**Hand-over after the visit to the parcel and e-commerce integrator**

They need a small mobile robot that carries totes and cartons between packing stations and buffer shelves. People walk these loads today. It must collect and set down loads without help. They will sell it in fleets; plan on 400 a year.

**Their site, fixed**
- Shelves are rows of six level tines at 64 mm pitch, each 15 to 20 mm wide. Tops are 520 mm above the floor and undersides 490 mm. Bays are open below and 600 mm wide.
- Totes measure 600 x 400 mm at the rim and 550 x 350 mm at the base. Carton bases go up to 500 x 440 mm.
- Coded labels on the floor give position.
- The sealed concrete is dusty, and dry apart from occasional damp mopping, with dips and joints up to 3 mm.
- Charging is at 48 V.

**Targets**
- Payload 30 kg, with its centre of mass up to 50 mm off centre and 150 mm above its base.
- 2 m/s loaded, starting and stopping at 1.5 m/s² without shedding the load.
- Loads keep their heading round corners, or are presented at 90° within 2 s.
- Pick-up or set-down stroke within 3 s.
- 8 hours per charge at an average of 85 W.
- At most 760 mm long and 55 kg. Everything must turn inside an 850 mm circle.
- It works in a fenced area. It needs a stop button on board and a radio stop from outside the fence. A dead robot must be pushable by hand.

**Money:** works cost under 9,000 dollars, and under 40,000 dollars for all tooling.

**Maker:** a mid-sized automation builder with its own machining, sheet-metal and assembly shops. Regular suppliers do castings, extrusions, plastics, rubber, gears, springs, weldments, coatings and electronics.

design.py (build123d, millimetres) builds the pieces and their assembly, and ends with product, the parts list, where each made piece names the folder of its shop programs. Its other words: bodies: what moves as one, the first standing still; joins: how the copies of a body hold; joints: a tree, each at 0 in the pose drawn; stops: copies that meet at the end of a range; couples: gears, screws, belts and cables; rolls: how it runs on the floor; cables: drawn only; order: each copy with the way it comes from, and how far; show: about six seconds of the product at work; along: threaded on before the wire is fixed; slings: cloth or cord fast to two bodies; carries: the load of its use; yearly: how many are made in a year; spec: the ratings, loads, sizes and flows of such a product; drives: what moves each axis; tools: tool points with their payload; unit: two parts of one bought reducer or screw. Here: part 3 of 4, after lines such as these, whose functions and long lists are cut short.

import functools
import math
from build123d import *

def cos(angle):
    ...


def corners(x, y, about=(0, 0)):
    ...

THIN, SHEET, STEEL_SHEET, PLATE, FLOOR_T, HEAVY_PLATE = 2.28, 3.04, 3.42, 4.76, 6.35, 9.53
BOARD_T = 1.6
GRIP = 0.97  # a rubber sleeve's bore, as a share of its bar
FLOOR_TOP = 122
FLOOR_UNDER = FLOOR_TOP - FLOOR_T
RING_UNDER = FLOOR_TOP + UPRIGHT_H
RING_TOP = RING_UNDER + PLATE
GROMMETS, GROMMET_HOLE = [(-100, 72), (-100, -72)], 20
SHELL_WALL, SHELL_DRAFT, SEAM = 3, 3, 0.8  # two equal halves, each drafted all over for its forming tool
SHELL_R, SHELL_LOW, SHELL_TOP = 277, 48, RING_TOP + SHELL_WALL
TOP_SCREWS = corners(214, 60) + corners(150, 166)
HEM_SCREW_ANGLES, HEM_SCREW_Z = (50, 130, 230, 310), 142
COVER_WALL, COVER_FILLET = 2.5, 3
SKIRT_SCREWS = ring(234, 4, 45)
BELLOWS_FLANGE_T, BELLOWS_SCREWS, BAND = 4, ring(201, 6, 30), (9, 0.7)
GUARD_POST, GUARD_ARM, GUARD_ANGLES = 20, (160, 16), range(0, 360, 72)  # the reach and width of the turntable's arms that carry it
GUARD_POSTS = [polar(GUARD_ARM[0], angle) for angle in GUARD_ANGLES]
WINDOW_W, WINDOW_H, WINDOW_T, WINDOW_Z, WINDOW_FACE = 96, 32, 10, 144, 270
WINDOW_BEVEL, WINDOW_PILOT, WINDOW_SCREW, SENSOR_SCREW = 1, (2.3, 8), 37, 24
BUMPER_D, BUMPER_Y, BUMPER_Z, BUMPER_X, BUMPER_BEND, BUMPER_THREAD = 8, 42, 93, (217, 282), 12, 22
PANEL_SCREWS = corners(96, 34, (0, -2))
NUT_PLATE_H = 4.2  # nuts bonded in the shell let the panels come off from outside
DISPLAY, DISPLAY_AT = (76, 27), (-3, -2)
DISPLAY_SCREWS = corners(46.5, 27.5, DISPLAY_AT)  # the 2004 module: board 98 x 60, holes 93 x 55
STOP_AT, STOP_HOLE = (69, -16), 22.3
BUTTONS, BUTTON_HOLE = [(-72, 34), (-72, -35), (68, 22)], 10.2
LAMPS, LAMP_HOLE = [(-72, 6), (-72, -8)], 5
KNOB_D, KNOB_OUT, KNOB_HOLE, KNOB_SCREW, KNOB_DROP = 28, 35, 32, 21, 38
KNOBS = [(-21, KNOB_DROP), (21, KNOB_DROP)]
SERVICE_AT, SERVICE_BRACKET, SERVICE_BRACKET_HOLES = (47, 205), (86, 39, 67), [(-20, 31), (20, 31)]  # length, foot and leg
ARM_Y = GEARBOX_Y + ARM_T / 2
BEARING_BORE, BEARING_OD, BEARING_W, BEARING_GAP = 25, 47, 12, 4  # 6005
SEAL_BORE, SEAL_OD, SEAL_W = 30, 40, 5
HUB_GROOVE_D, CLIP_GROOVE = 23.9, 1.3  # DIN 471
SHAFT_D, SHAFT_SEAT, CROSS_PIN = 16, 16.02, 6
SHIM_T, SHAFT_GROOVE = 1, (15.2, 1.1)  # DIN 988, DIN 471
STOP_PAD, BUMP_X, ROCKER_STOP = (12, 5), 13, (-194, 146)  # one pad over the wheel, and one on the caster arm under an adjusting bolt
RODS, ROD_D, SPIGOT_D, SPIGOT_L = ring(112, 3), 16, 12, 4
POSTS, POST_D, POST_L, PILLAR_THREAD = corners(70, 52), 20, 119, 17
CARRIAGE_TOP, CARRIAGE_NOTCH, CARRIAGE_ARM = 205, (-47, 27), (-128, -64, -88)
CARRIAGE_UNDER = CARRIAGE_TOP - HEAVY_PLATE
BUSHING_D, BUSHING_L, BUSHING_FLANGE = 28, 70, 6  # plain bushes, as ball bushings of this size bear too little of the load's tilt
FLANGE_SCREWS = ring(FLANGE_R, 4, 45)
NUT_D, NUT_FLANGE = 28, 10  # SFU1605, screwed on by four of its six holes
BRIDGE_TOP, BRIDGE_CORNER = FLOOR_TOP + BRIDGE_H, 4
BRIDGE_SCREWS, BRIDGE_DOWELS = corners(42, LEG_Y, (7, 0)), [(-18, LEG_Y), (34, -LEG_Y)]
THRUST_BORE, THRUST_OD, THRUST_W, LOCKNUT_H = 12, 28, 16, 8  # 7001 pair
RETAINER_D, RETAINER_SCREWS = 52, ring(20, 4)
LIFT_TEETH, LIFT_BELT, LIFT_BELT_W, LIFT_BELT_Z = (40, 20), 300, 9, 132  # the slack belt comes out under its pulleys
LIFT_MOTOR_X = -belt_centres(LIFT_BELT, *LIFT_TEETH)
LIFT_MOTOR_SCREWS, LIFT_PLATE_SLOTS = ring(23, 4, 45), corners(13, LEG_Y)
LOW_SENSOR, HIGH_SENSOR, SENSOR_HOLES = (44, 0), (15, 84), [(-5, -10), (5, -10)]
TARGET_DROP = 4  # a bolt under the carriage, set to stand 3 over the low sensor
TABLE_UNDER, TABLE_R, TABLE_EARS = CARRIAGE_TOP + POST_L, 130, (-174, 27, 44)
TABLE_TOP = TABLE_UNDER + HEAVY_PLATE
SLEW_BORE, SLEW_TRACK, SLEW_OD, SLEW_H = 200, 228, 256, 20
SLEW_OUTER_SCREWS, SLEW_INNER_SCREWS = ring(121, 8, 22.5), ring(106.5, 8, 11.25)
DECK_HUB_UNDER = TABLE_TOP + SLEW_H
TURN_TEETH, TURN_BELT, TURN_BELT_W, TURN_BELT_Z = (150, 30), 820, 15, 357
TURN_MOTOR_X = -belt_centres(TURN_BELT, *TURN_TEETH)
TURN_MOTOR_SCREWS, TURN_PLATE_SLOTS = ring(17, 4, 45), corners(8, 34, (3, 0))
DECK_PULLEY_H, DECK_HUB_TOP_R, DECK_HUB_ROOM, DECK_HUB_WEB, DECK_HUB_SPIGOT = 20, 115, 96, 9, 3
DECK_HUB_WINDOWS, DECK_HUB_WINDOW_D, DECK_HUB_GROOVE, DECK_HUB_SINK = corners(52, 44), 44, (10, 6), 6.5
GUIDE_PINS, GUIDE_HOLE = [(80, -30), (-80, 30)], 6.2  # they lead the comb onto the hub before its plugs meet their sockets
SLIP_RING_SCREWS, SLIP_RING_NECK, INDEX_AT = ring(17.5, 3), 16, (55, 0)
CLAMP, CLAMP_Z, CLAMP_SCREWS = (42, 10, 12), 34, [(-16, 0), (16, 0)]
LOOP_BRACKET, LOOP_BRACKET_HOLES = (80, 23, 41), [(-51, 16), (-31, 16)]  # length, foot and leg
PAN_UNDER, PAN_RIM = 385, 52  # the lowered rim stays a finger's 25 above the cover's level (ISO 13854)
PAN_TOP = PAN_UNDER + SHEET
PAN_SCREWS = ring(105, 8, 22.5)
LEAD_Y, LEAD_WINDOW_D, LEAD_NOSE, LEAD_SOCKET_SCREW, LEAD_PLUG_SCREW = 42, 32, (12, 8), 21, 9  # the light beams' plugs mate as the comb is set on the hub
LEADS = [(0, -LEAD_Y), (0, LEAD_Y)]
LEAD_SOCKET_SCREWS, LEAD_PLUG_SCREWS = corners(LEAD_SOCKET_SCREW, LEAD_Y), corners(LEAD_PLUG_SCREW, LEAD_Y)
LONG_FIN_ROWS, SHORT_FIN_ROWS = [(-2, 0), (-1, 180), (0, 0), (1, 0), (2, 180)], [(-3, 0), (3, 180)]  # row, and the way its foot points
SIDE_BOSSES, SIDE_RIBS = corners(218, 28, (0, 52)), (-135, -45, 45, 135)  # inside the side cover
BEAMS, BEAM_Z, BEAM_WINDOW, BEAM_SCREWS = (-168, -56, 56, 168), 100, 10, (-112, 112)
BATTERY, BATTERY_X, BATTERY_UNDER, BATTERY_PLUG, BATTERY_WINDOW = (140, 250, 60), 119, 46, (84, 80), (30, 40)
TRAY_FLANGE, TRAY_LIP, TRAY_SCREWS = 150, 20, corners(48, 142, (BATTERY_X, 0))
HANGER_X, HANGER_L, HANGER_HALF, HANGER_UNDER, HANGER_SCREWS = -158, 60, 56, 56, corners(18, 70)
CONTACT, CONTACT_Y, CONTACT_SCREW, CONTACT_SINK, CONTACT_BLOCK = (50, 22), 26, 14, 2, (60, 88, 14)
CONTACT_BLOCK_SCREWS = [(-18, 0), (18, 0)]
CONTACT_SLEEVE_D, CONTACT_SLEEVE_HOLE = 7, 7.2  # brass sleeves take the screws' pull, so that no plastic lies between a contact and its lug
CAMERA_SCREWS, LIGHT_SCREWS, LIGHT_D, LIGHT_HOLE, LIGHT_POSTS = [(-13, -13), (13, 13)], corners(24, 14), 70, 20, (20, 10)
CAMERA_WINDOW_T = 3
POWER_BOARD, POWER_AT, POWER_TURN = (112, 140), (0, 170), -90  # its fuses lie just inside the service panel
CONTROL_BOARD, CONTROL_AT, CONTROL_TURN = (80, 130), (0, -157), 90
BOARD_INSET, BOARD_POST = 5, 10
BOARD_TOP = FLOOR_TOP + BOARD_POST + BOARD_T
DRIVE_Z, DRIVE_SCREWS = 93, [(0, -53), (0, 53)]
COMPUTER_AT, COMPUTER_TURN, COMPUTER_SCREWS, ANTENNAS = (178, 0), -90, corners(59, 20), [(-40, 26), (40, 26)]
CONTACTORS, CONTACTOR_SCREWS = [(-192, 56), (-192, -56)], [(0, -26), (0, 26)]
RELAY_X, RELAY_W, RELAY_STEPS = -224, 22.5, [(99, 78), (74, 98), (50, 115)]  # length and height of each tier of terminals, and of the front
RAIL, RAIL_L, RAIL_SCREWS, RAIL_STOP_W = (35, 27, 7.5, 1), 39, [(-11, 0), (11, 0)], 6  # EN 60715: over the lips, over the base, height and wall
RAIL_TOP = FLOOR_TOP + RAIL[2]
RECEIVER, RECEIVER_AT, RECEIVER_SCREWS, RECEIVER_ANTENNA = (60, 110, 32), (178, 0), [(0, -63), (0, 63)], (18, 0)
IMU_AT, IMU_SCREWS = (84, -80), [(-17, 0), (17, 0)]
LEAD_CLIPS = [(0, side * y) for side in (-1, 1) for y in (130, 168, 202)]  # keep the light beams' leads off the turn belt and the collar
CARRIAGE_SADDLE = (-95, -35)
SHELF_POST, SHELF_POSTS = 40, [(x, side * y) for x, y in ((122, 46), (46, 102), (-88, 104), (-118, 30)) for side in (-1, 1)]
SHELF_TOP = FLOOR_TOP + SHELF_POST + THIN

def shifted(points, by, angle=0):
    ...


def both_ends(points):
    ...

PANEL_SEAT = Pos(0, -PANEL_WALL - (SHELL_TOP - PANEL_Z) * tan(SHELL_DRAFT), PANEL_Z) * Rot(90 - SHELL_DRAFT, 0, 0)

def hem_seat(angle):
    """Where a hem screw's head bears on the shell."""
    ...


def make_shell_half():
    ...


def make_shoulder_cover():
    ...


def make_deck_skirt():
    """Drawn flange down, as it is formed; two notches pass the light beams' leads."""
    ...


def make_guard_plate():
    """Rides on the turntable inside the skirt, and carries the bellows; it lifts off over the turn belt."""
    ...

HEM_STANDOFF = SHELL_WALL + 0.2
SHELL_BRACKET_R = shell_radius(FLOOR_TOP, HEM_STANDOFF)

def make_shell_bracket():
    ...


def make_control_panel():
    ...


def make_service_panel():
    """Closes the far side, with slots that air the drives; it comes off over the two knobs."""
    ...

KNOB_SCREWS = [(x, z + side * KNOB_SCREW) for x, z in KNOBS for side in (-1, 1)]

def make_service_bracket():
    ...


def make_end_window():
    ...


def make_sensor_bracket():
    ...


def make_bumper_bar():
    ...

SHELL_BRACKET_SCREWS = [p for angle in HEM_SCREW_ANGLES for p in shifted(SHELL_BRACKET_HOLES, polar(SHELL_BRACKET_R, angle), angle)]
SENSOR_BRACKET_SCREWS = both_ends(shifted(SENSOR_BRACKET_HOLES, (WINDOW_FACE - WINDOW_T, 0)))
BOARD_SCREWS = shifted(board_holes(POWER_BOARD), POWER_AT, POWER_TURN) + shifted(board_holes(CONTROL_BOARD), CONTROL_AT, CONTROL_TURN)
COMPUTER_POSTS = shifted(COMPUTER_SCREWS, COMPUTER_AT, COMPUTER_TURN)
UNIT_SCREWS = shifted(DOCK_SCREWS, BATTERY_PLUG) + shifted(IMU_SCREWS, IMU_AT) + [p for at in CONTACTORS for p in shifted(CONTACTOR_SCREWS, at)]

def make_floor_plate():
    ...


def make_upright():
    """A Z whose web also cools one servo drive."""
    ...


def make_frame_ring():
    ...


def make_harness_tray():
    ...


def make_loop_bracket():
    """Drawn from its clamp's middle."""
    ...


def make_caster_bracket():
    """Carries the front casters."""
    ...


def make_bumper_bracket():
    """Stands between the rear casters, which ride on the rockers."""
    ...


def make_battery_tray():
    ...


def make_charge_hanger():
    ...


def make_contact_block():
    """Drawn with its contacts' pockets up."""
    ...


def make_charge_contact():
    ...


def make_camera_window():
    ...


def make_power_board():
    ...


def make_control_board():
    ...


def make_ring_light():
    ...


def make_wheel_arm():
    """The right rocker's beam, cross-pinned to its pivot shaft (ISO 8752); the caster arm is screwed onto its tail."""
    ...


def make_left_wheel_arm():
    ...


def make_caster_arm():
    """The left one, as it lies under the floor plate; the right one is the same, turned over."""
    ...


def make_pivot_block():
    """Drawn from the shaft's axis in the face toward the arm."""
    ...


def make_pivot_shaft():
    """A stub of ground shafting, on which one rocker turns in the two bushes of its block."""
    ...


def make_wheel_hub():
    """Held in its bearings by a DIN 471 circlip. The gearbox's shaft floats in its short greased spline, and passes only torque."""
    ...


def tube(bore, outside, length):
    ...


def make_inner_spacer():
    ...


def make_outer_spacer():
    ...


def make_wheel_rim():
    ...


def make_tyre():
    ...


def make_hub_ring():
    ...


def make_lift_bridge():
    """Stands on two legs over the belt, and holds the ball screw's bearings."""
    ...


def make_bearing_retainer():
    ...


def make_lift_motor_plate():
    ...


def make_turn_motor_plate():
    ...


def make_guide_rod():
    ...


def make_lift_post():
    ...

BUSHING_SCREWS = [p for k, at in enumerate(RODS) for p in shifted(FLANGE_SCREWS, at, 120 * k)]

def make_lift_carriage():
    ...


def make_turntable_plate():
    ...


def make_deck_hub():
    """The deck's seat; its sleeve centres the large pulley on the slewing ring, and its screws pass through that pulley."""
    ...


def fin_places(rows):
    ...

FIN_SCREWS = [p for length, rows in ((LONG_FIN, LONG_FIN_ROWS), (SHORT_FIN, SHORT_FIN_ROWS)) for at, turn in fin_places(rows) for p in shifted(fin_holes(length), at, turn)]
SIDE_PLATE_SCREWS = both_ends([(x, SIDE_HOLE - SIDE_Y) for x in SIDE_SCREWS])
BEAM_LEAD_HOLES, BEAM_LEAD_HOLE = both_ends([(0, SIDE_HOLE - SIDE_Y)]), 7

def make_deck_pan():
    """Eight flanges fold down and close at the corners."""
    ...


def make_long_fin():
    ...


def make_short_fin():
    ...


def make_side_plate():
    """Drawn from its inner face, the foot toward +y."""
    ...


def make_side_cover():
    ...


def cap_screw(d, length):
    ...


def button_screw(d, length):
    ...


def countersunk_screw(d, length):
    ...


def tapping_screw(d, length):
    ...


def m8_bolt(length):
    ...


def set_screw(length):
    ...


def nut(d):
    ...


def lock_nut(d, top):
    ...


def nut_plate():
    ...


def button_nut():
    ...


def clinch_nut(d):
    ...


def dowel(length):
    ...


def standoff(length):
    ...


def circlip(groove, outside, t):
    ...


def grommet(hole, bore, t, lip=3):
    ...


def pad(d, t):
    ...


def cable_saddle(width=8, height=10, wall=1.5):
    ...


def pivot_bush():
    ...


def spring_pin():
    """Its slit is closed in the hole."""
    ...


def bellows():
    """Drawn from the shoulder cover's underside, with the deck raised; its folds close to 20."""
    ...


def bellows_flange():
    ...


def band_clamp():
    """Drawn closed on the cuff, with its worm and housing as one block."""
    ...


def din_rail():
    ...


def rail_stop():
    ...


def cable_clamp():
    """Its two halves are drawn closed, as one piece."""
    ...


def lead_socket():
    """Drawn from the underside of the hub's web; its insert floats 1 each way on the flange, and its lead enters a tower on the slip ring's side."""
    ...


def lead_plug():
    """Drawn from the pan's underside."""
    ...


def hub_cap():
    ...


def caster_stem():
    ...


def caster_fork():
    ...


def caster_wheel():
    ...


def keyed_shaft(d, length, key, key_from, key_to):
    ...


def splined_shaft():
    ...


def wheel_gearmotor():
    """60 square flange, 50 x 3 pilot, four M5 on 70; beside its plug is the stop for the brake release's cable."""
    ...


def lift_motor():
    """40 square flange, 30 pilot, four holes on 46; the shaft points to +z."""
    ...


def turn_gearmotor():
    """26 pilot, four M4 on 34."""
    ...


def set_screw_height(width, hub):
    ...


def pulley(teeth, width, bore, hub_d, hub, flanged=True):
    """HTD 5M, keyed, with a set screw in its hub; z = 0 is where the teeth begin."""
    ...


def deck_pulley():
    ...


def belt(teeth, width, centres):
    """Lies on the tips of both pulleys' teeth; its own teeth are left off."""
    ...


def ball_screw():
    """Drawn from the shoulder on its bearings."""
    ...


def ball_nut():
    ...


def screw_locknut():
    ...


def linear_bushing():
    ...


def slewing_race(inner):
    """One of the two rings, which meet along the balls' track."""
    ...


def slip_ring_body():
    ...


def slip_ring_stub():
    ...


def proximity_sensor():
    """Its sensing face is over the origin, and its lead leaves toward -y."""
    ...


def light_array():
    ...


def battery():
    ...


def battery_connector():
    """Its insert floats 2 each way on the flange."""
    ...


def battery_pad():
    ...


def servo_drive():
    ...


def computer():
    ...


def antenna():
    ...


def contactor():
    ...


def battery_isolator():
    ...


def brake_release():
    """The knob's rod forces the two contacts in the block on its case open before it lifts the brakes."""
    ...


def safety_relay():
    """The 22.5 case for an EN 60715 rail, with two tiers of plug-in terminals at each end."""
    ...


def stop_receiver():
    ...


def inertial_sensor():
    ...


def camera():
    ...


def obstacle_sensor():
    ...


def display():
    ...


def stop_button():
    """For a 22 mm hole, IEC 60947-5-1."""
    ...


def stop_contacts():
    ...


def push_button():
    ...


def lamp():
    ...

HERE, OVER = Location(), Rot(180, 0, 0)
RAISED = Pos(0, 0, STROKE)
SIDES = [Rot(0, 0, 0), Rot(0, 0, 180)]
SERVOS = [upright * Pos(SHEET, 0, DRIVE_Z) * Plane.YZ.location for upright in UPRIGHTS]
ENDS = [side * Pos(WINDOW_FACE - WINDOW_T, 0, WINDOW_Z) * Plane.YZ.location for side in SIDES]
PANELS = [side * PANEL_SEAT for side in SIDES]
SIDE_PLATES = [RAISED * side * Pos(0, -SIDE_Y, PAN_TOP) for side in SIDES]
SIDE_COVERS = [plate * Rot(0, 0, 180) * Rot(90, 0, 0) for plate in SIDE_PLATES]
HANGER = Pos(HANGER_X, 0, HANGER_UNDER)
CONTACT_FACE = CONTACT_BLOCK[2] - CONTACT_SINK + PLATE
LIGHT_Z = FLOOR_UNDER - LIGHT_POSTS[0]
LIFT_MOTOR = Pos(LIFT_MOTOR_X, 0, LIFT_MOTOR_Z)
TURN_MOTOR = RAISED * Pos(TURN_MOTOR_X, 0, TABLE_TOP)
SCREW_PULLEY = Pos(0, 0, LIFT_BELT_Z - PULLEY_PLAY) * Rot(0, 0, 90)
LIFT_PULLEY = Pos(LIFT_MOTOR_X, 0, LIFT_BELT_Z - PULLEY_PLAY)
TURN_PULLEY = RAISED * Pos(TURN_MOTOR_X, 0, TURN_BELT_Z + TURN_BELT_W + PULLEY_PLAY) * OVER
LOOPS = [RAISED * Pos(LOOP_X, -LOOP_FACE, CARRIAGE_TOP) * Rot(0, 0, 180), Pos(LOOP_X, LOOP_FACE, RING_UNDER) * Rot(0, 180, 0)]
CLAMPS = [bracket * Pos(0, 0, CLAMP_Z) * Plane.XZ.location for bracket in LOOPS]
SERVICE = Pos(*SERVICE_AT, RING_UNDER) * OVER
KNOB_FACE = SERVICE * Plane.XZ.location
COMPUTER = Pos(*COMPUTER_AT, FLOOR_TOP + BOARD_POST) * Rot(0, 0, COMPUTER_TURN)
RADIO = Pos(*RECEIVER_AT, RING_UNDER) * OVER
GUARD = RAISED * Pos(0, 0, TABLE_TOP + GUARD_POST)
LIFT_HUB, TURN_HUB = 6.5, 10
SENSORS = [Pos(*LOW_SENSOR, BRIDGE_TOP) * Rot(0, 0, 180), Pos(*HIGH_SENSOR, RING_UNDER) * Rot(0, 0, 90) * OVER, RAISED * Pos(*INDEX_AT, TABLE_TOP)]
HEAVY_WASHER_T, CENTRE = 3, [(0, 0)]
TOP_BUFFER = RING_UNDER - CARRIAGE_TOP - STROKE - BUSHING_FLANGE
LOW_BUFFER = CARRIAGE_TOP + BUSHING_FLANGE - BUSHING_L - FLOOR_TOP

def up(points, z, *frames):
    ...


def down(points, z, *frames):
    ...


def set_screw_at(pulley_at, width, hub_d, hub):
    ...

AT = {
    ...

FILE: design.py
    "Bump stop": up([(BUMP_X, -ARM_Y), (BUMP_X, ARM_Y)], FLOOR_UNDER),

    "Lift bridge": up(CENTRE, FLOOR_TOP),
    "Bridge dowel": up(BRIDGE_DOWELS, FLOOR_TOP - 6),
    "Bridge screw": up(BRIDGE_SCREWS, BRIDGE_TOP),
    "Screw bearing outer ring": up(CENTRE, BRIDGE_TOP - THRUST_W),
    "Screw bearing inner ring": up(CENTRE, BRIDGE_TOP - THRUST_W),
    "Bearing retainer": up(CENTRE, BRIDGE_TOP),
    "Retainer screw": up(RETAINER_SCREWS, BRIDGE_TOP + SHEET),
    "Ball screw": [Pos(0, 0, BRIDGE_TOP) * Rot(0, 0, 90)],
    "Ball screw locknut": up(CENTRE, BRIDGE_TOP - THRUST_W - LOCKNUT_H),
    "Screw pulley": [SCREW_PULLEY],
    "Screw pulley set screw, thread lock": set_screw_at(SCREW_PULLEY, LIFT_BELT_W, 26, LIFT_HUB),
    "Lift motor plate": up(CENTRE, -PLATE, LIFT_MOTOR),
    "Lift plate screw, thread lock": up(LIFT_PLATE_SLOTS, 0, LIFT_MOTOR),
    "Lift motor": [LIFT_MOTOR * Rot(0, 0, 90) * OVER],
    "Lift motor shaft": [LIFT_MOTOR * OVER],
    "Lift motor screw": up(LIFT_MOTOR_SCREWS, 6, LIFT_MOTOR),
    "Lift pulley": [LIFT_PULLEY],
    "Lift pulley set screw, thread lock": set_screw_at(LIFT_PULLEY, LIFT_BELT_W, 20, LIFT_HUB),
    "Lift belt": up(CENTRE, LIFT_BELT_Z),
    "Guide rod": up(RODS, FLOOR_TOP),
    "Rod washer": down(RODS, FLOOR_UNDER) + up(RODS, RING_TOP),
    "Rod screw, thread lock": down(RODS, FLOOR_UNDER - HEAVY_WASHER_T) + up(RODS, RING_TOP + HEAVY_WASHER_T),
    "Lower buffer": up(RODS, FLOOR_TOP),
    "Upper buffer": up(RODS, RING_UNDER - TOP_BUFFER),
    "Proximity sensor": SENSORS,
    "Proximity sensor screw": up(SENSOR_HOLES, 4.8, *SENSORS),
    "Lift carriage": up(CENTRE, CARRIAGE_UNDER, RAISED),
    "Linear bushing": [RAISED * Pos(x, y, CARRIAGE_TOP) * Rot(0, 0, 120 * k) for k, (x, y) in enumerate(RODS)],
    "Bushing screw, thread lock": up(BUSHING_SCREWS, CARRIAGE_TOP + BUSHING_FLANGE - 4.1, RAISED),
    "Ball nut": up(CENTRE, CARRIAGE_UNDER, RAISED),
    "Ball nut screw": up(FLANGE_SCREWS, CARRIAGE_TOP, RAISED),
    "Flange nut, thread lock": down(FLANGE_SCREWS, CARRIAGE_UNDER - NUT_FLANGE, RAISED),
    "Sensor target screw": down([LOW_SENSOR], CARRIAGE_UNDER - TARGET_DROP, RAISED),
    "Sensor target nut": up([LOW_SENSOR], CARRIAGE_TOP, RAISED),
    "Lift post": up(POSTS, CARRIAGE_TOP, RAISED),
    "Post washer": down(POSTS, CARRIAGE_UNDER, RAISED) + up(POSTS, TABLE_TOP, RAISED),
    "Post screw": down(POSTS, CARRIAGE_UNDER - HEAVY_WASHER_T, RAISED) + up(POSTS, TABLE_TOP + HEAVY_WASHER_T, RAISED),
    "Loop bracket": LOOPS,
    "Loop bracket screw, thread lock": up(LOOP_BRACKET_HOLES, SHEET, *LOOPS),
    "Cable clamp": CLAMPS,
    "Clamp screw": down(CLAMP_SCREWS, -SHEET, *CLAMPS),

    "Turntable plate": up(CENTRE, TABLE_UNDER, RAISED),
    "Carriage saddle": down([CARRIAGE_SADDLE], TABLE_UNDER, RAISED),
    "Slewing outer ring": up(CENTRE, TABLE_TOP, RAISED),
    "Slewing inner ring": up(CENTRE, TABLE_TOP, RAISED),
    "Slewing ring screw": up(SLEW_OUTER_SCREWS, TABLE_TOP + SLEW_H - 7.5, RAISED),
    "Turn motor plate": [TURN_MOTOR],
    "Turn plate screw, thread lock": up(TURN_PLATE_SLOTS, PLATE, TURN_MOTOR),
    "Turn gearmotor": [TURN_MOTOR],
    "Turn gearmotor shaft": [TURN_MOTOR],
    "Turn motor screw": up(TURN_MOTOR_SCREWS, PLATE, TURN_MOTOR),
    "Turn pulley": [TURN_PULLEY],
    "Turn pulley set screw, thread lock": set_screw_at(TURN_PULLEY, TURN_BELT_W, 26, TURN_HUB),
    "Turn belt": up(CENTRE, TURN_BELT_Z, RAISED),
    "Deck pulley": up(CENTRE, DECK_HUB_UNDER, RAISED),
    "Deck hub": up(CENTRE, DECK_HUB_UNDER, RAISED),
    "Deck hub screw": up(SLEW_INNER_SCREWS, PAN_UNDER - DECK_HUB_SINK, RAISED),
    "Index pin": up([INDEX_AT], PAN_TOP - 45.2, RAISED),
    "Slip ring": up(CENTRE, PAN_UNDER - DECK_HUB_WEB, RAISED),
    "Slip ring stub": up(CENTRE, TABLE_UNDER + 2, RAISED),
    "Slip ring screw": down(SLIP_RING_SCREWS, PAN_UNDER - DECK_HUB_WEB - 2.5, RAISED),
    "Slip ring bush": up(CENTRE, TABLE_UNDER, RAISED),
    "Lead socket": up(LEADS[:1], PAN_UNDER - DECK_HUB_WEB, *(RAISED * side for side in SIDES)),
    "Lead socket screw": down(LEAD_SOCKET_SCREWS, PAN_UNDER - DECK_HUB_WEB - 3, RAISED),
    "Guide pin": up(GUIDE_PINS, PAN_UNDER - DECK_HUB_WEB, RAISED),
    "Guard standoff": up(GUARD_POSTS, TABLE_TOP, RAISED),
    "Guard plate": [GUARD],
    "Guard plate screw": up(GUARD_POSTS + BELLOWS_SCREWS, THIN, GUARD),
    "Bellows flange": up(CENTRE, -BELLOWS_FLANGE_T, GUARD),
    "Bellows": up(CENTRE, SHELL_TOP),
    "Bellows clamp": up(CENTRE, SHELL_TOP),

    "Deck pan": up(CENTRE, PAN_UNDER, RAISED),
    "Fin nut": down(FIN_SCREWS, PAN_UNDER, RAISED),
    "Side plate nut": down(SIDE_PLATE_SCREWS, PAN_UNDER, RAISED),
    "Lead clip": [at * Rot(0, 0, 90) for at in down(LEAD_CLIPS, PAN_UNDER, RAISED)],
    "Lead plug": up(LEADS, PAN_UNDER, RAISED),
    "Lead plug screw": up(LEAD_PLUG_SCREWS, PAN_TOP, RAISED),
    "Pan screw, thread lock": up(PAN_SCREWS, PAN_TOP, RAISED),
    "Deck skirt": down(CENTRE, PAN_UNDER, RAISED),
    "Skirt screw": up(SKIRT_SCREWS, PAN_TOP, RAISED),
    "Skirt washer": down(SKIRT_SCREWS, PAN_UNDER - COVER_WALL, RAISED),
    "Skirt nut": down(SKIRT_SCREWS, PAN_UNDER - COVER_WALL - 0.8, RAISED),
    "Long fin": [RAISED * Pos(*at, PAN_TOP) * Rot(0, 0, turn) for at, turn in fin_places(LONG_FIN_ROWS)],
    "Short fin": [RAISED * Pos(*at, PAN_TOP) * Rot(0, 0, turn) for at, turn in fin_places(SHORT_FIN_ROWS)],
    "Fin screw, thread lock": up(FIN_SCREWS, PAN_TOP + SHEET, RAISED),
    "Side plate": SIDE_PLATES,
    "Side plate screw, thread lock": up(SIDE_PLATE_SCREWS, PAN_TOP + SHEET, RAISED),
    "Lead grommet": up(BEAM_LEAD_HOLES, PAN_UNDER, RAISED),
    "Side cover": SIDE_COVERS,
    "Side cover screw": down(SIDE_BOSSES, -SHEET, *SIDE_COVERS),
    "Beam emitter": up([(0, BEAM_Z)], 0, SIDE_COVERS[0]),
    "Beam receiver": up([(0, BEAM_Z)], 0, SIDE_COVERS[1]),
    "Beam screw": up([(x, BEAM_Z) for x in BEAM_SCREWS], 5, *SIDE_COVERS),

    "Battery tray": up([(BATTERY_X, 0)], BATTERY_UNDER - THIN),
    "Tray screw, thread lock": down(TRAY_SCREWS, FLOOR_UNDER - THIN),
    "Battery": up([(BATTERY_X, 0)], BATTERY_UNDER),
    "Battery pad": up([(BATTERY_X, -40), (BATTERY_X, 40)], BATTERY_UNDER + BATTERY[2]),
    "Battery connector": up([BATTERY_PLUG], FLOOR_TOP),
    "Charge hanger": [HANGER],
    "Hanger screw, thread lock": down(shifted(HANGER_SCREWS, (HANGER_X, 0)), FLOOR_UNDER - THIN),
    "Contact block": [HANGER * OVER],
    "Contact block screw": up(CONTACT_BLOCK_SCREWS, THIN, HANGER),
    "Charge contact": down([(0, -CONTACT_Y), (0, CONTACT_Y)], PLATE - CONTACT_FACE, HANGER),
    "Contact screw": down(corners(CONTACT_SCREW, CONTACT_Y), -CONTACT_FACE, HANGER),
    "Contact sleeve": down(corners(CONTACT_SCREW, CONTACT_Y), 0, HANGER),
    "Contact washer": up(corners(CONTACT_SCREW, CONTACT_Y), 0, HANGER),
    "Contact nut": up(corners(CONTACT_SCREW, CONTACT_Y), 0.8, HANGER),
    "Camera": down(CENTRE, FLOOR_UNDER),
    "Camera screw": down(CAMERA_SCREWS, FLOOR_UNDER - 14),
    "Light standoff": down(LIGHT_SCREWS, FLOOR_UNDER),
    "Ring light": down(CENTRE, LIGHT_Z),
    "Window standoff": down(LIGHT_SCREWS, LIGHT_Z - BOARD_T),
    "Camera window": down(CENTRE, LIGHT_Z - BOARD_T - LIGHT_POSTS[1]),
    "Camera window screw": down(LIGHT_SCREWS, LIGHT_Z - BOARD_T - LIGHT_POSTS[1] - CAMERA_WINDOW_T),

    "Board standoff": up(BOARD_SCREWS + COMPUTER_POSTS, FLOOR_TOP),
    "Power board": [Pos(*POWER_AT, FLOOR_TOP + BOARD_POST) * Rot(0, 0, POWER_TURN)],
    "Control board": [Pos(*CONTROL_AT, FLOOR_TOP + BOARD_POST) * Rot(0, 0, CONTROL_TURN)],
    "Board screw": up(BOARD_SCREWS, BOARD_TOP) + up(COMPUTER_SCREWS, 3, COMPUTER),
    "Tray standoff": up(SHELF_POSTS, FLOOR_TOP),
    "Harness tray": up(CENTRE, FLOOR_TOP + SHELF_POST),
    "Harness tray screw": up(SHELF_POSTS, SHELF_TOP),
    "Service bracket": [SERVICE],
    "Service bracket screw, thread lock": up(SERVICE_BRACKET_HOLES, SHEET, SERVICE),
    "Battery isolator": up(KNOBS[:1], 0, KNOB_FACE),
    "Brake release": up(KNOBS[1:], 0, KNOB_FACE),
    "Knob screw": up(KNOB_SCREWS, 0, KNOB_FACE),
    "Servo drive": SERVOS,
    "Servo drive screw, thread lock": up(DRIVE_SCREWS, 3, *SERVOS),
    "Computer": [COMPUTER],
    "Antenna": up(ANTENNAS, 32, COMPUTER),
    "Drive contactor": [Pos(*CONTACTORS[0], FLOOR_TOP) * Rot(0, 0, 180)],
    "Charge contactor": up(CONTACTORS[1:], FLOOR_TOP),
    "Relay rail": up([(RELAY_X, 0)], FLOOR_TOP),
    "Rail screw, thread lock": up(shifted(RAIL_SCREWS, (RELAY_X, 0)), FLOOR_TOP + RAIL[3]),
    "Safety relay": up([(RELAY_X, 0)], RAIL_TOP),
    "Rail stop": up([(RELAY_X + side * (RELAY_W + RAIL_STOP_W) / 2, 0) for side in (-1, 1)], RAIL_TOP),
    "Stop receiver": [RADIO],
    "Receiver screw, thread lock": up(RECEIVER_SCREWS, 3, RADIO),
    "Receiver antenna": up([RECEIVER_ANTENNA], RECEIVER[2], RADIO),
    "Inertial sensor": up([IMU_AT], FLOOR_TOP),
    "Unit screw, thread lock": up(UNIT_SCREWS, FLOOR_TOP + 3),
    "Sensor bracket": up([(WINDOW_FACE - WINDOW_T, 0)], FLOOR_TOP, *SIDES),
    "Sensor bracket screw": up(SENSOR_BRACKET_SCREWS, FLOOR_TOP + THIN),
    "Obstacle sensor": up(CENTRE, -THIN, *ENDS),
    "Obstacle sensor screw": up([(-SENSOR_SCREW, 0), (SENSOR_SCREW, 0)], 0, *ENDS),
    "End window": ENDS,
    "End window screw": down([(-WINDOW_SCREW, 0), (WINDOW_SCREW, 0)], -THIN, *ENDS),

    "Shell bracket": [Rot(0, 0, angle) * Pos(SHELL_BRACKET_R, 0, FLOOR_TOP) for angle in HEM_SCREW_ANGLES],
    "Hem nut": down(CENTRE, -HEM_STANDOFF * cos(SHELL_DRAFT) - SHEET, *map(hem_seat, HEM_SCREW_ANGLES)),
    "Shell bracket screw": up(SHELL_BRACKET_SCREWS, FLOOR_TOP + SHEET),
    "Shell half": SIDES,
    "Hem screw, locking patch": [hem_seat(angle) for angle in HEM_SCREW_ANGLES],
    "Shoulder cover": up(CENTRE, SHELL_TOP),
    "Shoulder screw, locking patch": up(TOP_SCREWS, SHELL_TOP + COVER_WALL),
    "Control panel": PANELS[:1],
    "Service panel": PANELS[1:],
    "Panel screw": up(PANEL_SCREWS, THIN, *PANELS),
    "Panel nut": down(PANEL_SCREWS, -SHELL_WALL, *PANELS),
    "Display": up([DISPLAY_AT], 0, PANEL_SEAT),
    "Display screw": up(DISPLAY_SCREWS, THIN, PANEL_SEAT),
    "Emergency stop button": up([STOP_AT], THIN, PANEL_SEAT),
    "Stop contact block": up([STOP_AT], 0, PANEL_SEAT),
    "Push button": up(BUTTONS, THIN, PANEL_SEAT),
    "Button nut": down(BUTTONS, 0, PANEL_SEAT),
    "Status lamp": up(LAMPS, -1, PANEL_SEAT),
}


def placed(name, shape):
    return [at * shape for at in AT[name]]


if __name__ == "__main__":
    outer_ring, inner_ring, heavy_washer = tube(32, BEARING_OD, BEARING_W), tube(BEARING_BORE, 32, BEARING_W), tube(6.4, 17, HEAVY_WASHER_T)
    assembly = Compound(children=[
        *placed("Floor plate", make_floor_plate()),  # Floor plate
        *placed("Grommet", grommet(GROMMET_HOLE, 14, FLOOR_T)),  # Grommet
        *placed("Upright", make_upright()),  # Upright
        *placed("Upright washer", tube(5.3, 10, 1)),  # Upright washer
        *placed("Upright screw, thread lock", cap_screw(5, 10)),  # Upright screw, thread lock
        *placed("Upright nut", clinch_nut(5)),  # Upright nut
        *placed("Servo mounting nut", clinch_nut(4)),  # Servo mounting nut
        *placed("Frame ring", make_frame_ring()),  # Frame ring
        *placed("Frame ring screw", countersunk_screw(5, 12)),  # Frame ring screw
        *placed("Caster bracket", make_caster_bracket()),  # Caster bracket
        *placed("Caster bracket nut", clinch_nut(6)),  # Caster bracket nut
        *placed("Caster bracket screw", cap_screw(6, 16)),  # Caster bracket screw
        *placed("Bumper bracket", make_bumper_bracket()),  # Bumper bracket
        *placed("Bumper bracket nut", clinch_nut(6)),  # Bumper bracket nut
        *placed("Bumper bracket screw", button_screw(6, 16)),  # Bumper bracket screw
        *placed("Caster stem", caster_stem()),  # Caster stem
        *placed("Caster fork", caster_fork()),  # Caster fork
        *placed("Caster wheel", caster_wheel()),  # Caster wheel
        *placed("Caster nut", lock_nut(10, 11.4)),  # Caster nut
        *placed("Bumper bar", make_bumper_bar()),  # Bumper bar
        *placed("Bumper outer nut", nut(BUMPER_D)),  # Bumper outer nut
        *placed("Bumper inner nut", nut(BUMPER_D)),  # Bumper inner nut
        *placed("Pivot block", make_pivot_block()),  # Pivot block
        *placed("Pivot shaft", make_pivot_shaft()),  # Pivot shaft
        *placed("Pivot shim", tube(SHAFT_D + 0.1, 22, SHIM_T)),  # Pivot shim
        *placed("Pivot circlip", circlip(SHAFT_GROOVE[0], 20, 1)),  # Pivot circlip
        *placed("Arm pin", spring_pin()),  # Arm pin
        *placed("Pivot dowel", dowel(16)),  # Pivot dowel
        *placed("Pivot block screw", cap_screw(6, 16)),  # Pivot block screw
        *placed("Wheel arm", make_wheel_arm()),  # Wheel arm
        *placed("Left wheel arm", make_left_wheel_arm()),  # Left wheel arm
        *placed("Pivot bush", pivot_bush()),  # Pivot bush
        *placed("Outer bearing outer ring", outer_ring),  # Outer bearing outer ring
        *placed("Outer bearing inner ring", inner_ring),  # Outer bearing inner ring
        *placed("Inner bearing outer ring", outer_ring),  # Inner bearing outer ring
        *placed("Inner bearing inner ring", inner_ring),  # Inner bearing inner ring
        *placed("Outer spacer", make_outer_spacer()),  # Outer spacer
        *placed("Inner spacer", make_inner_spacer()),  # Inner spacer
        *placed("Hub seal", tube(SEAL_BORE, SEAL_OD, SEAL_W)),  # Hub seal
        *placed("Wheel hub", make_wheel_hub()),  # Wheel hub
        *placed("Hub circlip", circlip(HUB_GROOVE_D, 31, 1.2)),  # Hub circlip
        *placed("Wheel gearmotor", wheel_gearmotor()),  # Wheel gearmotor
        *placed("Wheel gearmotor shaft", splined_shaft()),  # Wheel gearmotor shaft
        *placed("Gearmotor screw", cap_screw(5, 30)),  # Gearmotor screw
        *placed("Wheel rim", make_wheel_rim()),  # Wheel rim
        *placed("Tyre", make_tyre()),  # Tyre
        *placed("Hub ring", make_hub_ring()),  # Hub ring
        *placed("Wheel screw, thread lock", button_screw(5, 14)),  # Wheel screw, thread lock
        *placed("Hub cap", hub_cap()),  # Hub cap
        *placed("Caster arm", make_caster_arm()),  # Caster arm
        *placed("Caster arm screw, thread lock", cap_screw(8, 25)),  # Caster arm screw, thread lock
        *placed("Droop stop", pad(*STOP_PAD)),  # Droop stop
        *placed("Stop bolt", m8_bolt(40)),  # Stop bolt
        *placed("Stop bolt nut", nut(8)),  # Stop bolt nut
        *placed("Bump stop", pad(*STOP_PAD)),  # Bump stop
        *placed("Lift bridge", make_lift_bridge()),  # Lift bridge
        *placed("Bridge dowel", dowel(16)),  # Bridge dowel
        *placed("Bridge screw", cap_screw(5, 60)),  # Bridge screw
        *placed("Screw bearing outer ring", tube(17.1, THRUST_OD, THRUST_W)),  # Screw bearing outer ring
        *placed("Screw bearing inner ring", tube(THRUST_BORE, 17.1, THRUST_W)),  # Screw bearing inner ring
        *placed("Bearing retainer", make_bearing_retainer()),  # Bearing retainer
        *placed("Retainer screw", button_screw(4, 12)),  # Retainer screw
        *placed("Ball screw", ball_screw()),  # Ball screw
        *placed("Ball screw locknut", screw_locknut()),  # Ball screw locknut
        *placed("Screw pulley", pulley(LIFT_TEETH[0], LIFT_BELT_W, 10, 26, LIFT_HUB, flanged=False)),  # Screw pulley
        *placed("Screw pulley set screw, thread lock", set_screw(8)),  # Screw pulley set screw, thread lock
        *placed("Lift motor plate", make_lift_motor_plate()),  # Lift motor plate
        *placed("Lift plate screw, thread lock", cap_screw(5, 16)),  # Lift plate screw, thread lock
        *placed("Lift motor", lift_motor()),  # Lift motor
        *placed("Lift motor shaft", keyed_shaft(8, 25, 3, 7, 23)),  # Lift motor shaft
        *placed("Lift motor screw", cap_screw(4, 10)),  # Lift motor screw
        *placed("Lift pulley", pulley(LIFT_TEETH[1], LIFT_BELT_W, 8, 20, LIFT_HUB)),  # Lift pulley
        *placed("Lift pulley set screw, thread lock", set_screw(6)),  # Lift pulley set screw, thread lock
        *placed("Lift belt", belt(LIFT_TEETH, LIFT_BELT_W, -LIFT_MOTOR_X)),  # Lift belt
        *placed("Guide rod", make_guide_rod()),  # Guide rod
        *placed("Rod washer", heavy_washer),  # Rod washer
        *placed("Rod screw, thread lock", button_screw(6, 16)),  # Rod screw, thread lock
        *placed("Lower buffer", tube(ROD_D * GRIP, 26, LOW_BUFFER)),  # Lower buffer
        *placed("Upper buffer", tube(ROD_D * GRIP, 26, TOP_BUFFER)),  # Upper buffer
        *placed("Proximity sensor", proximity_sensor()),  # Proximity sensor
        *placed("Proximity sensor screw", cap_screw(3, 10)),  # Proximity sensor screw
        *placed("Lift carriage", make_lift_carriage()),  # Lift carriage
        *placed("Carriage saddle", cable_saddle()),  # Carriage saddle
        *placed("Linear bushing", linear_bushing()),  # Linear bushing
        *placed("Bushing screw, thread lock", cap_screw(4, 10)),  # Bushing screw, thread lock
        *placed("Ball nut", ball_nut()),  # Ball nut
        *placed("Ball nut screw", cap_screw(5, 25)),  # Ball nut screw
        *placed("Flange nut, thread lock", nut(5)),  # Flange nut, thread lock
        *placed("Sensor target screw", m8_bolt(25)),  # Sensor target screw
        *placed("Sensor target nut", nut(8)),  # Sensor target nut
        *placed("Lift post", make_lift_post()),  # Lift post
        *placed("Post washer", heavy_washer),  # Post washer
        *placed("Post screw", cap_screw(6, 20)),  # Post screw
        *placed("Loop bracket", make_loop_bracket()),  # Loop bracket
        *placed("Loop bracket screw, thread lock", button_screw(4, 8)),  # Loop bracket screw, thread lock
        *placed("Cable clamp", cable_clamp()),  # Cable clamp
        *placed("Clamp screw", button_screw(4, 12)),  # Clamp screw
        *placed("Turntable plate", make_turntable_plate()),  # Turntable plate
        *placed("Slewing outer ring", slewing_race(inner=False)),  # Slewing outer ring
        *placed("Slewing inner ring", slewing_race(inner=True)),  # Slewing inner ring
        *placed("Slewing ring screw", cap_screw(5, 20)),  # Slewing ring screw
        *placed("Turn motor plate", make_turn_motor_plate()),  # Turn motor plate
        *placed("Turn plate screw, thread lock", cap_screw(5, 12)),  # Turn plate screw, thread lock
        *placed("Turn gearmotor", turn_gearmotor()),  # Turn gearmotor
        *placed("Turn gearmotor shaft", keyed_shaft(10, 35, 3, 14, 33)),  # Turn gearmotor shaft
        *placed("Turn motor screw", button_screw(4, 12)),  # Turn motor screw
        *placed("Turn pulley", pulley(TURN_TEETH[1], TURN_BELT_W, 10, 26, TURN_HUB)),  # Turn pulley
        *placed("Turn pulley set screw, thread lock", set_screw(8)),  # Turn pulley set screw, thread lock
        *placed("Turn belt", belt(TURN_TEETH, TURN_BELT_W, -TURN_MOTOR_X)),  # Turn belt
        *placed("Deck pulley", deck_pulley()),  # Deck pulley
        *placed("Deck hub", make_deck_hub()),  # Deck hub
        *placed("Deck hub screw", cap_screw(6, 40)),  # Deck hub screw
        *placed("Index pin", dowel(45)),  # Index pin
        *placed("Slip ring", slip_ring_body()),  # Slip ring
        *placed("Slip ring stub", slip_ring_stub()),  # Slip ring stub
        *placed("Slip ring screw", cap_screw(3, 10)),  # Slip ring screw
        *placed("Slip ring bush", grommet(14, 8 * GRIP, HEAVY_PLATE)),  # Slip ring bush
        *placed("Lead socket", lead_socket()),  # Lead socket
        *placed("Lead socket screw", cap_screw(3, 10)),  # Lead socket screw
        *placed("Guide pin", dowel(20)),  # Guide pin
        *placed("Guard standoff", standoff(GUARD_POST)),  # Guard standoff
        *placed("Guard plate", make_guard_plate()),  # Guard plate
        *placed("Guard plate screw", button_screw(3, 6)),  # Guard plate screw
        *placed("Bellows flange", bellows_flange()),  # Bellows flange
        *placed("Bellows", bellows()),  # Bellows
        *placed("Bellows clamp", band_clamp()),  # Bellows clamp
        *placed("Deck pan", make_deck_pan()),  # Deck pan
        *placed("Fin nut", clinch_nut(4)),  # Fin nut
        *placed("Side plate nut", clinch_nut(5)),  # Side plate nut
        *placed("Lead clip", cable_saddle(8, 3.4, 0.8)),  # Lead clip
        *placed("Lead plug", lead_plug()),  # Lead plug
        *placed("Lead plug screw", button_screw(3, 8)),  # Lead plug screw
        *placed("Pan screw, thread lock", button_screw(6, 12)),  # Pan screw, thread lock
        *placed("Deck skirt", make_deck_skirt()),  # Deck skirt
        *placed("Skirt screw", button_screw(4, 12)),  # Skirt screw
        *placed("Skirt washer", tube(4.3, 9, 0.8)),  # Skirt washer
        *placed("Skirt nut", lock_nut(4, 5)),  # Skirt nut
        *placed("Long fin", make_long_fin()),  # Long fin
        *placed("Short fin", make_short_fin()),  # Short fin
        *placed("Fin screw, thread lock", button_screw(4, 8)),  # Fin screw, thread lock
        *placed("Side plate", make_side_plate()),  # Side plate
        *placed("Side plate screw, thread lock", button_screw(5, 8)),  # Side plate screw, thread lock
        *placed("Lead grommet", grommet(BEAM_LEAD_HOLE, 4, 2 * SHEET, lip=2)),  # Lead grommet
        *placed("Side cover", make_side_cover()),  # Side cover
        *placed("Side cover screw", tapping_screw(3.5, 13)),  # Side cover screw
        *placed("Beam emitter", light_array()),  # Beam emitter
        *placed("Beam receiver", light_array()),  # Beam receiver
        *placed("Beam screw", cap_screw(3, 8)),  # Beam screw
        *placed("Battery tray", make_battery_tray()),  # Battery tray
        *placed("Tray screw, thread lock", button_screw(5, 8)),  # Tray screw, thread lock
        *placed("Battery", battery()),  # Battery
        *placed("Battery pad", battery_pad()),  # Battery pad
        *placed("Battery connector", battery_connector()),  # Battery connector
        *placed("Charge hanger", make_charge_hanger()),  # Charge hanger
        *placed("Hanger screw, thread lock", button_screw(5, 8)),  # Hanger screw, thread lock
        *placed("Contact block", make_contact_block()),  # Contact block
        *placed("Contact block screw", button_screw(4, 12)),  # Contact block screw
        *placed("Charge contact", make_charge_contact()),  # Charge contact
        *placed("Contact screw", countersunk_screw(4, 25)),  # Contact screw
        *placed("Contact sleeve", tube(4.3, CONTACT_SLEEVE_D, CONTACT_BLOCK[2] - CONTACT_SINK)),  # Contact sleeve
        *placed("Contact washer", tube(4.3, 9, 0.8)),  # Contact washer
        *placed("Contact nut", lock_nut(4, 5)),  # Contact nut
        *placed("Camera", camera()),  # Camera
        *placed("Camera screw", cap_screw(3, 20)),  # Camera screw
        *placed("Light standoff", standoff(LIGHT_POSTS[0])),  # Light standoff
        *placed("Ring light", make_ring_light()),  # Ring light
        *placed("Window standoff", standoff(LIGHT_POSTS[1])),  # Window standoff
        *placed("Camera window", make_camera_window()),  # Camera window
        *placed("Camera window screw", button_screw(3, 8)),  # Camera window screw
        *placed("Board standoff", standoff(BOARD_POST)),  # Board standoff
        *placed("Power board", make_power_board()),  # Power board
        *placed("Control board", make_control_board()),  # Control board
        *placed("Board screw", button_screw(3, 8)),  # Board screw
        *placed("Tray standoff", standoff(SHELF_POST)),  # Tray standoff
        *placed("Harness tray", make_harness_tray()),  # Harness tray
        *placed("Harness tray screw", button_screw(3, 8)),  # Harness tray screw
        *placed("Service bracket", make_service_bracket()),  # Service bracket
        *placed("Service bracket screw, thread lock", button_screw(4, 8)),  # Service bracket screw, thread lock
        *placed("Battery isolator", battery_isolator()),  # Battery isolator
        *placed("Brake release", brake_release()),  # Brake release
        *placed("Knob screw", button_screw(4, 10)),  # Knob screw
        *placed("Servo drive", servo_drive()),  # Servo drive
        *placed("Servo drive screw, thread lock", button_screw(4, 8)),  # Servo drive screw, thread lock
        *placed("Computer", computer()),  # Computer
        *placed("Antenna", antenna()),  # Antenna
        *placed("Drive contactor", contactor()),  # Drive contactor
        *placed("Charge contactor", contactor()),  # Charge contactor
        *placed("Relay rail", din_rail()),  # Relay rail
        *placed("Rail screw, thread lock", button_screw(4, 6)),  # Rail screw, thread lock
        *placed("Safety relay", safety_relay()),  # Safety relay
        *placed("Rail stop", rail_stop()),  # Rail stop
        *placed("Stop receiver", stop_receiver()),  # Stop receiver
        *placed("Receiver screw, thread lock", button_screw(4, 8)),  # Receiver screw, thread lock
        *placed("Receiver antenna", antenna()),  # Receiver antenna
        *placed("Inertial sensor", inertial_sensor()),  # Inertial sensor
        *placed("Unit screw, thread lock", button_screw(4, 8)),  # Unit screw, thread lock
        *placed("Sensor bracket", make_sensor_bracket()),  # Sensor bracket
        *placed("Sensor bracket screw", button_screw(4, 8)),  # Sensor bracket screw
        *placed("Obstacle sensor", obstacle_sensor()),  # Obstacle sensor
        *placed("Obstacle sensor screw", button_screw(3, 8)),  # Obstacle sensor screw
        *placed("End window", make_end_window()),  # End window
        *placed("End window screw", tapping_screw(2.9, 9.5)),  # End window screw
        *placed("Shell bracket", make_shell_bracket()),  # Shell bracket
        *placed("Hem nut", clinch_nut(4)),  # Hem nut
        *placed("Shell bracket screw", button_screw(4, 8)),  # Shell bracket screw
        *placed("Shell half", make_shell_half()),  # Shell half
        *placed("Hem screw, locking patch", button_screw(4, 10)),  # Hem screw, locking patch
        *placed("Shoulder cover", make_shoulder_cover()),  # Shoulder cover
        *placed("Shoulder screw, locking patch", button_screw(4, 12)),  # Shoulder screw, locking patch
        *placed("Control panel", make_control_panel()),  # Control panel
        *placed("Service panel", make_service_panel()),  # Service panel
        *placed("Panel screw", button_screw(4, 10)),  # Panel screw
        *placed("Panel nut", nut_plate()),  # Panel nut
        *placed("Display", display()),  # Display
        *placed("Display screw", button_screw(3, 8)),  # Display screw
        *placed("Emergency stop button", stop_button()),  # Emergency stop button
        *placed("Stop contact block", stop_contacts()),  # Stop contact block
        *placed("Push button", push_button()),  # Push button
        *placed("Button nut", button_nut()),  # Button nut
        *placed("Status lamp", lamp()),  # Status lamp
    ])


# ---------------------------------------------------------------- Product

def copies(name, part=None, of=2):
    """The names of a piece's copies: all of them, or those of one side or place."""
    names = [f"{name}-{k + 1}" for k in range(len(AT[name]))]
    return names if part is None else names[part * len(names) // of:(part + 1) * len(names) // of]


def every(*names, part=None, of=2):
    return [copy for name in names for copy in copies(name, part, of)]


def point(at, *local):
    return [round(v, 2) for v in (at * Pos(*local)).position]


def way(at, *local):
    return [round(v, 4) + 0 for v in (at * Pos(*local)).position - at.position]


def put(*names, part=None, of=2, side=(0, 0, 1), travel=40):
    """Steps that bring these copies in from one side of the first piece, as it is drawn; pieces named together go in as one."""
    steps = {}
    for k, copy in enumerate(copies(names[0], part, of)):
        comes = tuple(way(AT[names[0]][int(copy.rpartition("-")[2]) - 1], *side))
        steps.setdefault((comes, k * (len(names) > 1)), []).extend(copies(name, part, of)[k] for name in names)
    return [{"put": together, "from": list(comes), "travel": travel} for (comes, _), together in steps.items()]


def aside(name, *steps, comes, travel):
    """A group that is built on the bench and then brought in."""
    return [{"group": name, "steps": [step for some in steps for step in some]}, {"put": ["@" + name], "from": list(comes), "travel": travel}]


def made(material, finish, **more):
    return {"material": material, "finish": finish, **more}


def bought(name, finish=None, grams=None, material=None, **more):
    given = {"finish": finish, "grams": grams, "material": material}
    return {"bought": name, **{key: value for key, value in given.items() if value}, **more}


def thread(d, pitch, points, start, end, male=False):
    return [{"male": male, "d": d, "pitch": pitch, "from": [x, y, start], "to": [x, y, end]} for x, y in points]


def pulley_thread(width, bore, hub_d, hub):
    z = set_screw_height(width, hub)
    return [{"male": False, "d": 3, "pitch": 0.5, "from": [0, -hub_d / 2, z], "to": [0, -bore / 2, z]}]


def standoff_piece(length):
    return bought(f"hexagon standoff M3 x {length}, male and female", "brass", material="brass", threads=thread(3, 0.5, CENTRE, 0, -6, True) + thread(3, 0.5, CENTRE, length, length - 7))


def each(first, second, how):
    """Joins the copies of one piece to those of another, which has as many or fewer."""
    ones, others = copies(first), copies(second)
    return [[one, others[k * len(others) // len(ones)], how] for k, one in enumerate(ones)]


SHEET_ALU, BAR_ALU = "aluminium 5052-H32", "aluminium 6061-T6"
BLACK_PAINT, BLACK_ABS, BLACK_ALU, DARK, BRIGHT = "#17181a paint", "#1b1e21 plastic", "black anodised aluminium", "blackened steel", "zinc steel"
CASTER = "swivel caster 50 x 20, polyurethane tread, M10 stem, double ball race, 50 kg"
WHEEL_SERVO = "brushless servo gearmotor 48 V 200 W with 10:1 planetary gearbox, splined shaft DIN 5480 W14, at its output 6 N m at 300 rpm and a 4 N m spring brake (24 V 7 W) with hand release lever, 4096-count encoder"
LIFT_SERVO = "brushless servo motor 48 V 100 W 3000 rpm 0.32 N m, multi-turn absolute encoder, 0.6 N m spring brake (24 V 6 W)"
TURN_SERVO = "brushless servo gearmotor 48 V 100 W with 10:1 planetary gearbox, at its output 3 N m at 300 rpm and a 3 N m spring brake (24 V 6 W), multi-turn absolute encoder"
BALL_SCREW = "ball screw SFU1605, 16 x 5, with wipers and machined end"
THRUST = "angular contact ball bearing 7001, matched pair, 12 x 28 x 16, sealed"
SLEWING = "four-point contact slewing ring bearing 200 x 256 x 20, wire races in aluminium rings, lip seals"
SLIP = "capsule slip ring, 12 ways, 2 A, 22 mm"
CONTACTOR = "DC contactor 60 V 50 A, 24 V coil with suppressor"
SADDLE = "self-adhesive cable saddle, window 8 x 10"
BELLOWS = "round bellows 388 x 416, polyurethane-coated fabric, 20 to 120 long, with cuff and bonded tapped flange"
HEAVY_WASHER = "heavy washer DIN 7349 M6, 6.4 x 17 x 3"
KNOB_THREADS = thread(4, 0.7, both_ends([(0, KNOB_SCREW)]), -SHEET, -SHEET - 8)

MADE = {
    "Floor plate": made(BAR_ALU, "aluminium"), "Frame ring": made(BAR_ALU, "aluminium"), "Upright": made(SHEET_ALU, "aluminium"),
    "Caster bracket": made("structural steel S355", "#4a4d50 paint"), "Bumper bar": made("stainless steel 304", "stainless steel"),
    "Pivot block": made(BAR_ALU, BLACK_ALU), "Pivot shaft": made("hardened shaft steel", "chrome"), "Wheel arm": made(BAR_ALU, BLACK_ALU), "Wheel hub": made("steel C45", DARK),
    "Outer spacer": made("free-cutting steel 11SMnPb30", "steel"), "Inner spacer": made("free-cutting steel 11SMnPb30", "steel"),
    "Wheel rim": made(BAR_ALU, "#dfe2e4 paint"), "Tyre": made("rubber NR", "black rubber"), "Hub ring": made("mild steel S235", DARK),
    "Caster arm": made("structural steel S355", "#4a4d50 paint"), "Bumper bracket": made("structural steel S355", "#4a4d50 paint"),
    "Lift bridge": made(BAR_ALU, "aluminium"), "Bearing retainer": made("mild steel S235", DARK), "Lift motor plate": made(BAR_ALU, "aluminium"),
    "Guide rod": made("hardened shaft steel", "chrome"), "Lift carriage": made(BAR_ALU, "aluminium"), "Lift post": made(BAR_ALU, "aluminium"),
    "Turntable plate": made(BAR_ALU, "aluminium"), "Turn motor plate": made(BAR_ALU, "aluminium"), "Deck hub": made(BAR_ALU, "aluminium"),
    "Deck pan": made(SHEET_ALU, BLACK_PAINT), "Deck skirt": made("ABS", BLACK_ABS), "Long fin": made(SHEET_ALU, BLACK_PAINT), "Short fin": made(SHEET_ALU, BLACK_PAINT),
    "Side plate": made(SHEET_ALU, BLACK_PAINT), "Side cover": made("ABS", BLACK_ABS),
    "Battery tray": made(SHEET_ALU, BLACK_PAINT), "Charge hanger": made(SHEET_ALU, BLACK_PAINT), "Contact block": made("acetal (POM)", "black plastic"), "Charge contact": made("copper", "nickel"),
    "Camera window": made("acrylic", "clear"), "Ring light": made("FR4", "white plastic"), "Power board": made("FR4", "green plastic"), "Control board": made("FR4", "green plastic"),
    "Sensor bracket": made(SHEET_ALU, "aluminium"), "End window": made("PC", "#dde7ee plastic"),
    "Shell bracket": made(SHEET_ALU, "aluminium"), "Shell half": made("ABS", BLACK_ABS), "Shoulder cover": made("ABS", "#121315 plastic"),
    "Control panel": made(SHEET_ALU, BLACK_PAINT), "Service panel": made(SHEET_ALU, BLACK_PAINT), "Service bracket": made(SHEET_ALU, "aluminium"),
    "Left wheel arm": made(BAR_ALU, BLACK_ALU), "Harness tray": made(SHEET_ALU, BLACK_PAINT), "Loop bracket": made(SHEET_ALU, "aluminium"), "Guard plate": made(SHEET_ALU, "aluminium"),
}

BOUGHT = {
    "Upright screw, thread lock": bought("ISO4762 M5x10"), "Frame ring screw": bought("ISO10642 M5x12"), "Caster bracket screw": bought("ISO4762 M6x16"),
    "Pivot block screw": bought("ISO4762 M6x16"), "Gearmotor screw": bought("ISO4762 M5x30"), "Wheel screw, thread lock": bought("ISO7380 M5x14", DARK),
    "Bridge screw": bought("ISO4762 M5x60"), "Retainer screw": bought("ISO7380 M4x12"), "Lift plate screw, thread lock": bought("ISO4762 M5x16"),
    "Lift motor screw": bought("ISO4762 M4x10"), "Rod screw, thread lock": bought("ISO7380 M6x16"), "Proximity sensor screw": bought("ISO4762 M3x10"),
    "Bushing screw, thread lock": bought("ISO4762 M4x10"), "Ball nut screw": bought("ISO4762 M5x25"), "Sensor target screw": bought("ISO4017 M8x25"), "Sensor target nut": bought("ISO4032 M8"),
    "Post screw": bought("ISO4762 M6x20"), "Slewing ring screw": bought("ISO4762 M5x20"), "Turn plate screw, thread lock": bought("ISO4762 M5x12"),
    "Turn motor screw": bought("ISO7380 M4x12"), "Deck hub screw": bought("ISO4762 M6x40"), "Slip ring screw": bought("ISO4762 M3x10"),
    "Pan screw, thread lock": bought("ISO7380 M6x12", DARK), "Skirt screw": bought("ISO7380 M4x12", DARK), "Fin screw, thread lock": bought("ISO7380 M4x8", DARK),
    "Side plate screw, thread lock": bought("ISO7380 M5x8", DARK), "Side cover screw": bought("TAPPING 3.5x13", DARK), "Beam screw": bought("ISO4762 M3x8"),
    "Tray screw, thread lock": bought("ISO7380 M5x8", DARK), "Hanger screw, thread lock": bought("ISO7380 M5x8", DARK), "Contact block screw": bought("ISO7380 M4x12"),
    "Camera screw": bought("ISO4762 M3x20"), "Camera window screw": bought("ISO7380 M3x8"), "Board screw": bought("ISO7380 M3x8"),
    "Servo drive screw, thread lock": bought("ISO7380 M4x8"), "Unit screw, thread lock": bought("ISO7380 M4x8"), "Sensor bracket screw": bought("ISO7380 M4x8"),
    "Obstacle sensor screw": bought("ISO7380 M3x8"), "End window screw": bought("TAPPING 2.9x9.5"), "Shell bracket screw": bought("ISO7380 M4x8"),
    "Hem screw, locking patch": bought("ISO7380 M4x10", DARK), "Shoulder screw, locking patch": bought("ISO7380 M4x12", DARK), "Panel screw": bought("ISO7380 M4x10", "stainless steel"),
    "Display screw": bought("ISO7380 M3x8", "stainless steel"), "Harness tray screw": bought("ISO7380 M3x8"), "Loop bracket screw, thread lock": bought("ISO7380 M4x8"),
    "Clamp screw": bought("ISO7380 M4x12"), "Service bracket screw, thread lock": bought("ISO7380 M4x8"), "Knob screw": bought("ISO7380 M4x10"),
    "Flange nut, thread lock": bought("ISO4032 M5"), "Contact washer": bought("ISO7089 M4", "brass"), "Contact sleeve": bought("brass spacer for M4, 7 x 12", "brass", material="brass"),
    "Upright washer": bought("ISO7089 M5"), "Stop bolt": bought("ISO4017 M8x40"), "Stop bolt nut": bought("ISO4032 M8"), "Caster arm screw, thread lock": bought("ISO4762 M8x25"),
    "Bumper bracket screw": bought("ISO7380 M6x16"), "Bumper bracket nut": bought("CLINCH M6"), "Rail screw, thread lock": bought("ISO7380 M4x6"), "Receiver screw, thread lock": bought("ISO7380 M4x8"),
    "Guard plate screw": bought("ISO7380 M3x6"), "Lead socket screw": bought("ISO4762 M3x10"), "Lead plug screw": bought("ISO7380 M3x8", DARK), "Guide pin": bought("ISO2338 6x20"),
    "Servo mounting nut": bought("CLINCH M4"), "Hem nut": bought("CLINCH M4"), "Fin nut": bought("CLINCH M4"), "Side plate nut": bought("CLINCH M5"),
    "Skirt washer": bought("ISO7089 M4"), "Skirt nut": bought("ISO10511 M4"),
    "Upright nut": bought("CLINCH M5"), "Caster bracket nut": bought("CLINCH M6"), "Caster nut": bought("ISO7040 M10"),
    "Bumper outer nut": bought("ISO4032 M8"), "Bumper inner nut": bought("ISO4032 M8"), "Contact nut": bought("ISO10511 M4", "brass"),
    "Panel nut": bought("bonding fastener, M4 nut on a 12 disc", BRIGHT, material="steel", threads=thread(4, 0.7, CENTRE, 0, NUT_PLATE_H)),
    "Contact screw": bought("ISO10642 M4x25", "brass"), "Pivot dowel": bought("ISO2338 6x16"), "Bridge dowel": bought("ISO2338 6x16"), "Index pin": bought("ISO2338 6x45"),
    "Screw pulley set screw, thread lock": bought("ISO4026 M3x8"), "Turn pulley set screw, thread lock": bought("ISO4026 M3x8"), "Lift pulley set screw, thread lock": bought("ISO4026 M3x6"),
    "Rod washer": bought(HEAVY_WASHER, BRIGHT, material="steel"), "Post washer": bought(HEAVY_WASHER, BRIGHT, material="steel"),
    "Arm pin": bought("spring pin ISO 8752 6 x 30", DARK, material="spring steel"),
    "Hub circlip": bought("circlip DIN 471 25 x 1.2", DARK, material="spring steel", flexible=True),
    "Pivot circlip": bought("circlip DIN 471 16 x 1", DARK, material="spring steel", flexible=True), "Pivot shim": bought("shim ring DIN 988 16 x 22 x 1", "steel", material="steel"),
    "Guard standoff": standoff_piece(GUARD_POST),
    "Light standoff": standoff_piece(LIGHT_POSTS[0]), "Window standoff": standoff_piece(LIGHT_POSTS[1]), "Board standoff": standoff_piece(BOARD_POST), "Tray standoff": standoff_piece(SHELF_POST),
    "Grommet": bought("rubber grommet for a 20 hole, 14 bore", "black rubber", material="rubber"),
    "Slip ring bush": bought("rubber grommet for a 14 hole, 8 bore", "black rubber", material="rubber"),
    "Lead grommet": bought("split rubber grommet for a 7 hole, 4 bore", "black rubber", material="rubber"),
    "Carriage saddle": bought(SADDLE, "white plastic", material="PA6"),
    "Lead clip": bought("self-adhesive cable saddle, window 8 x 3.4", "white plastic", material="PA6"),
    "Lead socket": bought("floating blind-mate socket, three-way, 24 V 2 A", "black plastic", material="PA6"),
    "Lead plug": bought("blind-mate plug, three-way, side entry, with two M3 inserts, 24 V 2 A", "black plastic", material="PA6", threads=thread(3, 0.5, both_ends([(LEAD_PLUG_SCREW, 0)]), 0, -6)),
    "Cable clamp": bought("two-part cable clamp with captive M4 nuts, for one 7 and two 3 mm cables", "black plastic", material="PA6", threads=thread(4, 0.7, CLAMP_SCREWS, 0, CLAMP[2])),
    "Bellows": bought(BELLOWS, "black fabric", material="fabric"), "Bellows flange": bought(BELLOWS, BLACK_ALU, material="aluminium", threads=thread(3, 0.5, BELLOWS_SCREWS, BELLOWS_FLANGE_T, 0)),
    "Bellows clamp": bought("worm-drive hose clamp DIN 3017, 370 to 390, band 9", DARK, material="stainless steel"),
    "Bump stop": bought("FOOT 12x5"), "Droop stop": bought("FOOT 12x5"),
    "Lower buffer": bought("urethane buffer 16 x 26 x 19", "#c9822b plastic", material="TPU"), "Upper buffer": bought("urethane buffer 16 x 26 x 6", "#c9822b plastic", material="TPU"),
    "Battery pad": bought("self-adhesive rubber pad 100 x 12 x 11, 30 Shore A", "black rubber", material="rubber EPDM"),
    "Hub cap": bought("push-in cap for a 20 bore", "#8d9296 plastic", material="TPE"),
    "Hub seal": bought("shaft lip seal 30 x 40 x 5", "black rubber", material="rubber NBR"),
    "Pivot bush": bought("flanged bronze bush 16 x 20 x 20", "bronze", material="sintered bronze"),
    "Outer bearing outer ring": bought("BEARING 6005"), "Outer bearing inner ring": bought("BEARING 6005"),
    "Inner bearing outer ring": bought("BEARING 6005"), "Inner bearing inner ring": bought("BEARING 6005"),
    "Caster stem": bought(CASTER, BRIGHT, 55, "steel", threads=thread(10, 1.5, CENTRE, 20, 0, True)),
    "Caster fork": bought(CASTER, BRIGHT, 85, "steel"), "Caster wheel": bought(CASTER, "#cf8a4c plastic", 45, "polyurethane"),
